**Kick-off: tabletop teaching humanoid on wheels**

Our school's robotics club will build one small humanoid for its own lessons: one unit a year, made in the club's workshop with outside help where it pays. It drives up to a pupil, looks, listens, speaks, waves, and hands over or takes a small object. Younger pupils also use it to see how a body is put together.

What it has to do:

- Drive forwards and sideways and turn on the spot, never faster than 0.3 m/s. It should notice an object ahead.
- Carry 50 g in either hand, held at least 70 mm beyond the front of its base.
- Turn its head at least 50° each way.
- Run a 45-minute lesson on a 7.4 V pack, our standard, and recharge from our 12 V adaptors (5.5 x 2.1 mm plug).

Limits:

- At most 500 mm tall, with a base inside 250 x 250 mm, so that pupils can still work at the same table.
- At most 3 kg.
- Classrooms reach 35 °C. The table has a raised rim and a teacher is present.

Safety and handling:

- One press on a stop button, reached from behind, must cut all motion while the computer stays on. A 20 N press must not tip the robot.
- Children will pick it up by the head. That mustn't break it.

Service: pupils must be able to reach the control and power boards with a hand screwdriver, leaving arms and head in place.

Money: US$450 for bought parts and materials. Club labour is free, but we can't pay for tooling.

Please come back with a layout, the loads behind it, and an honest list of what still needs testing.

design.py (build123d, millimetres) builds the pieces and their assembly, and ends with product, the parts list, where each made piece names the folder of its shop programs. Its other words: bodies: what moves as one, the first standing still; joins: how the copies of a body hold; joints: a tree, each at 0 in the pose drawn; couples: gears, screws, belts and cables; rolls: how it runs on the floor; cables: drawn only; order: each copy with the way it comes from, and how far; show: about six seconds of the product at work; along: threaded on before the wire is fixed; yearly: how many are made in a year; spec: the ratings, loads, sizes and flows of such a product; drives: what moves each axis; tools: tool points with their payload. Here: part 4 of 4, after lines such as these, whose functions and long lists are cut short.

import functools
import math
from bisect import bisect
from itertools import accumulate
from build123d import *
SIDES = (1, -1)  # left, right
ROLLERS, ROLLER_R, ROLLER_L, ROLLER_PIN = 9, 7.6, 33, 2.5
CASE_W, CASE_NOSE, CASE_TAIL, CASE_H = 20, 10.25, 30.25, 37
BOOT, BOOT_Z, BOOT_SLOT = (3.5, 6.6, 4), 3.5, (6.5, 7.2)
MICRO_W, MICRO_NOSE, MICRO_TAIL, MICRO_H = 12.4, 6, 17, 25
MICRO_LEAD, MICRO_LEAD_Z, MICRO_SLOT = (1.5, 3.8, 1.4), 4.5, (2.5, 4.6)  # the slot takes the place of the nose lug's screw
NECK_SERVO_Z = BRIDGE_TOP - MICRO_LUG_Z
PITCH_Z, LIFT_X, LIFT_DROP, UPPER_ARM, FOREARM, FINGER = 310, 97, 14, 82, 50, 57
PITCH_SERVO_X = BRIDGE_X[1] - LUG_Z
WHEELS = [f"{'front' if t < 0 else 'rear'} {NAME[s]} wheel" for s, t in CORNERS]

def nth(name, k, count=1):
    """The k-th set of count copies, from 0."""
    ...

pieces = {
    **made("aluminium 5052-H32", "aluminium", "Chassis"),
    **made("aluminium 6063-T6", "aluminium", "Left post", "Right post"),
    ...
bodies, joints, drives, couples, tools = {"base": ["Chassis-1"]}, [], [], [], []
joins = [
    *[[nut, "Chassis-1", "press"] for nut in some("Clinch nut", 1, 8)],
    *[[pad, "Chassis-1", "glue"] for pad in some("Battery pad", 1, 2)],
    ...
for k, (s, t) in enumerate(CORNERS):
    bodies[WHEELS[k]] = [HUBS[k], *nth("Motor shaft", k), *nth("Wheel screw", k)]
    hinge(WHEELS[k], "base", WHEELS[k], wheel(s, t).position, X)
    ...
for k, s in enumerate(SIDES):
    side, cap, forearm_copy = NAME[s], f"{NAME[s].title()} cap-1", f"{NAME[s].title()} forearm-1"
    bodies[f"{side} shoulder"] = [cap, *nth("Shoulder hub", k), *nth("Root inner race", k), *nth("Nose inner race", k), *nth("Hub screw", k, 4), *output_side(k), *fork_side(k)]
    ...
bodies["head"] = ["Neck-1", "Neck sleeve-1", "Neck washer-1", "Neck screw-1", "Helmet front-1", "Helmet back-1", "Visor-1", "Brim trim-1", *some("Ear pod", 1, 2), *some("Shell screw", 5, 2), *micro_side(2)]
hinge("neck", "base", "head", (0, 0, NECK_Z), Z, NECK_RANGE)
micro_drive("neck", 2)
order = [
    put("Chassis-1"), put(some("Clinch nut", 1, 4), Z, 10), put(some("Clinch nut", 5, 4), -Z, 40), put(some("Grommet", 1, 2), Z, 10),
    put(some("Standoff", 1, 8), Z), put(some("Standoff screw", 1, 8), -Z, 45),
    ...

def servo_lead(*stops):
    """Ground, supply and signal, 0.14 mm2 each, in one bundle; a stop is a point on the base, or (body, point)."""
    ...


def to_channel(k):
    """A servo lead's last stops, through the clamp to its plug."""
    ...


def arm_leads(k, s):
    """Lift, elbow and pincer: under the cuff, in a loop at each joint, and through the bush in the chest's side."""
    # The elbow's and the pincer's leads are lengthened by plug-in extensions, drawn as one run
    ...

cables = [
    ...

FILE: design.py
    *[core for k, s in enumerate(SIDES) for core in servo_lead(*[(s * (PITCH_SERVO_X + BOOT_Z), y, PITCH_Z + CASE_NOSE + up) for y, up in ((0, BOOT[0]), (-1.5, 6.8), (-7, 7.5), (-13, 3), (-15, -20))], (s * 15, -16, 265), *to_channel(k))],
    *servo_lead(*[(0, y, NECK_SERVO_Z + MICRO_LEAD_Z - down) for y, down in ((MICRO_NOSE + MICRO_LEAD[0], 0), (9.3, 2), (9.3, 7))], (0, 0, 290), (0, -14, 268), *to_channel(8)),
    *arm_leads(0, 1),
    *arm_leads(1, -1),
]

product = {
    "name": "Epsilon, a tabletop teaching humanoid on mecanum wheels",
    "yearly": 1,
    "pieces": pieces,
    "bodies": bodies,
    "joins": joins,
    "joints": joints,
    "drives": drives,
    "couples": couples,
    "tools": tools,
    "rolls": {"along": [0, -1, 0], "wheels": [[name, *nth("Roller", k, ROLLERS)] for k, name in enumerate(WHEELS)]},
    "cables": cables,
    "order": order,
    "show": [
        {"move": {"roll": 150, "neck": 35}, "seconds": 1.2},
        {"move": {"left pitch": 85, "left lift": 45, "left elbow": -40, "left pincer": 35, "neck": 45}, "seconds": 1},
        {"move": {"left lift": 20, "left elbow": 20, "left pincer": 0}, "seconds": 0.6},
        {"move": {"left lift": 50, "left elbow": -45, "right pitch": 62, "right lift": 25, "right elbow": -35, "right pincer": 45, "neck": -40}, "seconds": 1.1},
        {"move": {"left pitch": 0, "left lift": 0, "left elbow": 0, "right lift": -8, "right elbow": 10, "right pincer": 0, "neck": -10}, "seconds": 1},
        {"move": {"roll": 0, "right pitch": 0, "right lift": 0, "right elbow": 0, "right pincer": 0, "neck": 0}, "seconds": 1.2},
    ],
    "spec": {"grams": 2500, "size": [None, None, 450], "volts": 7.4},
}
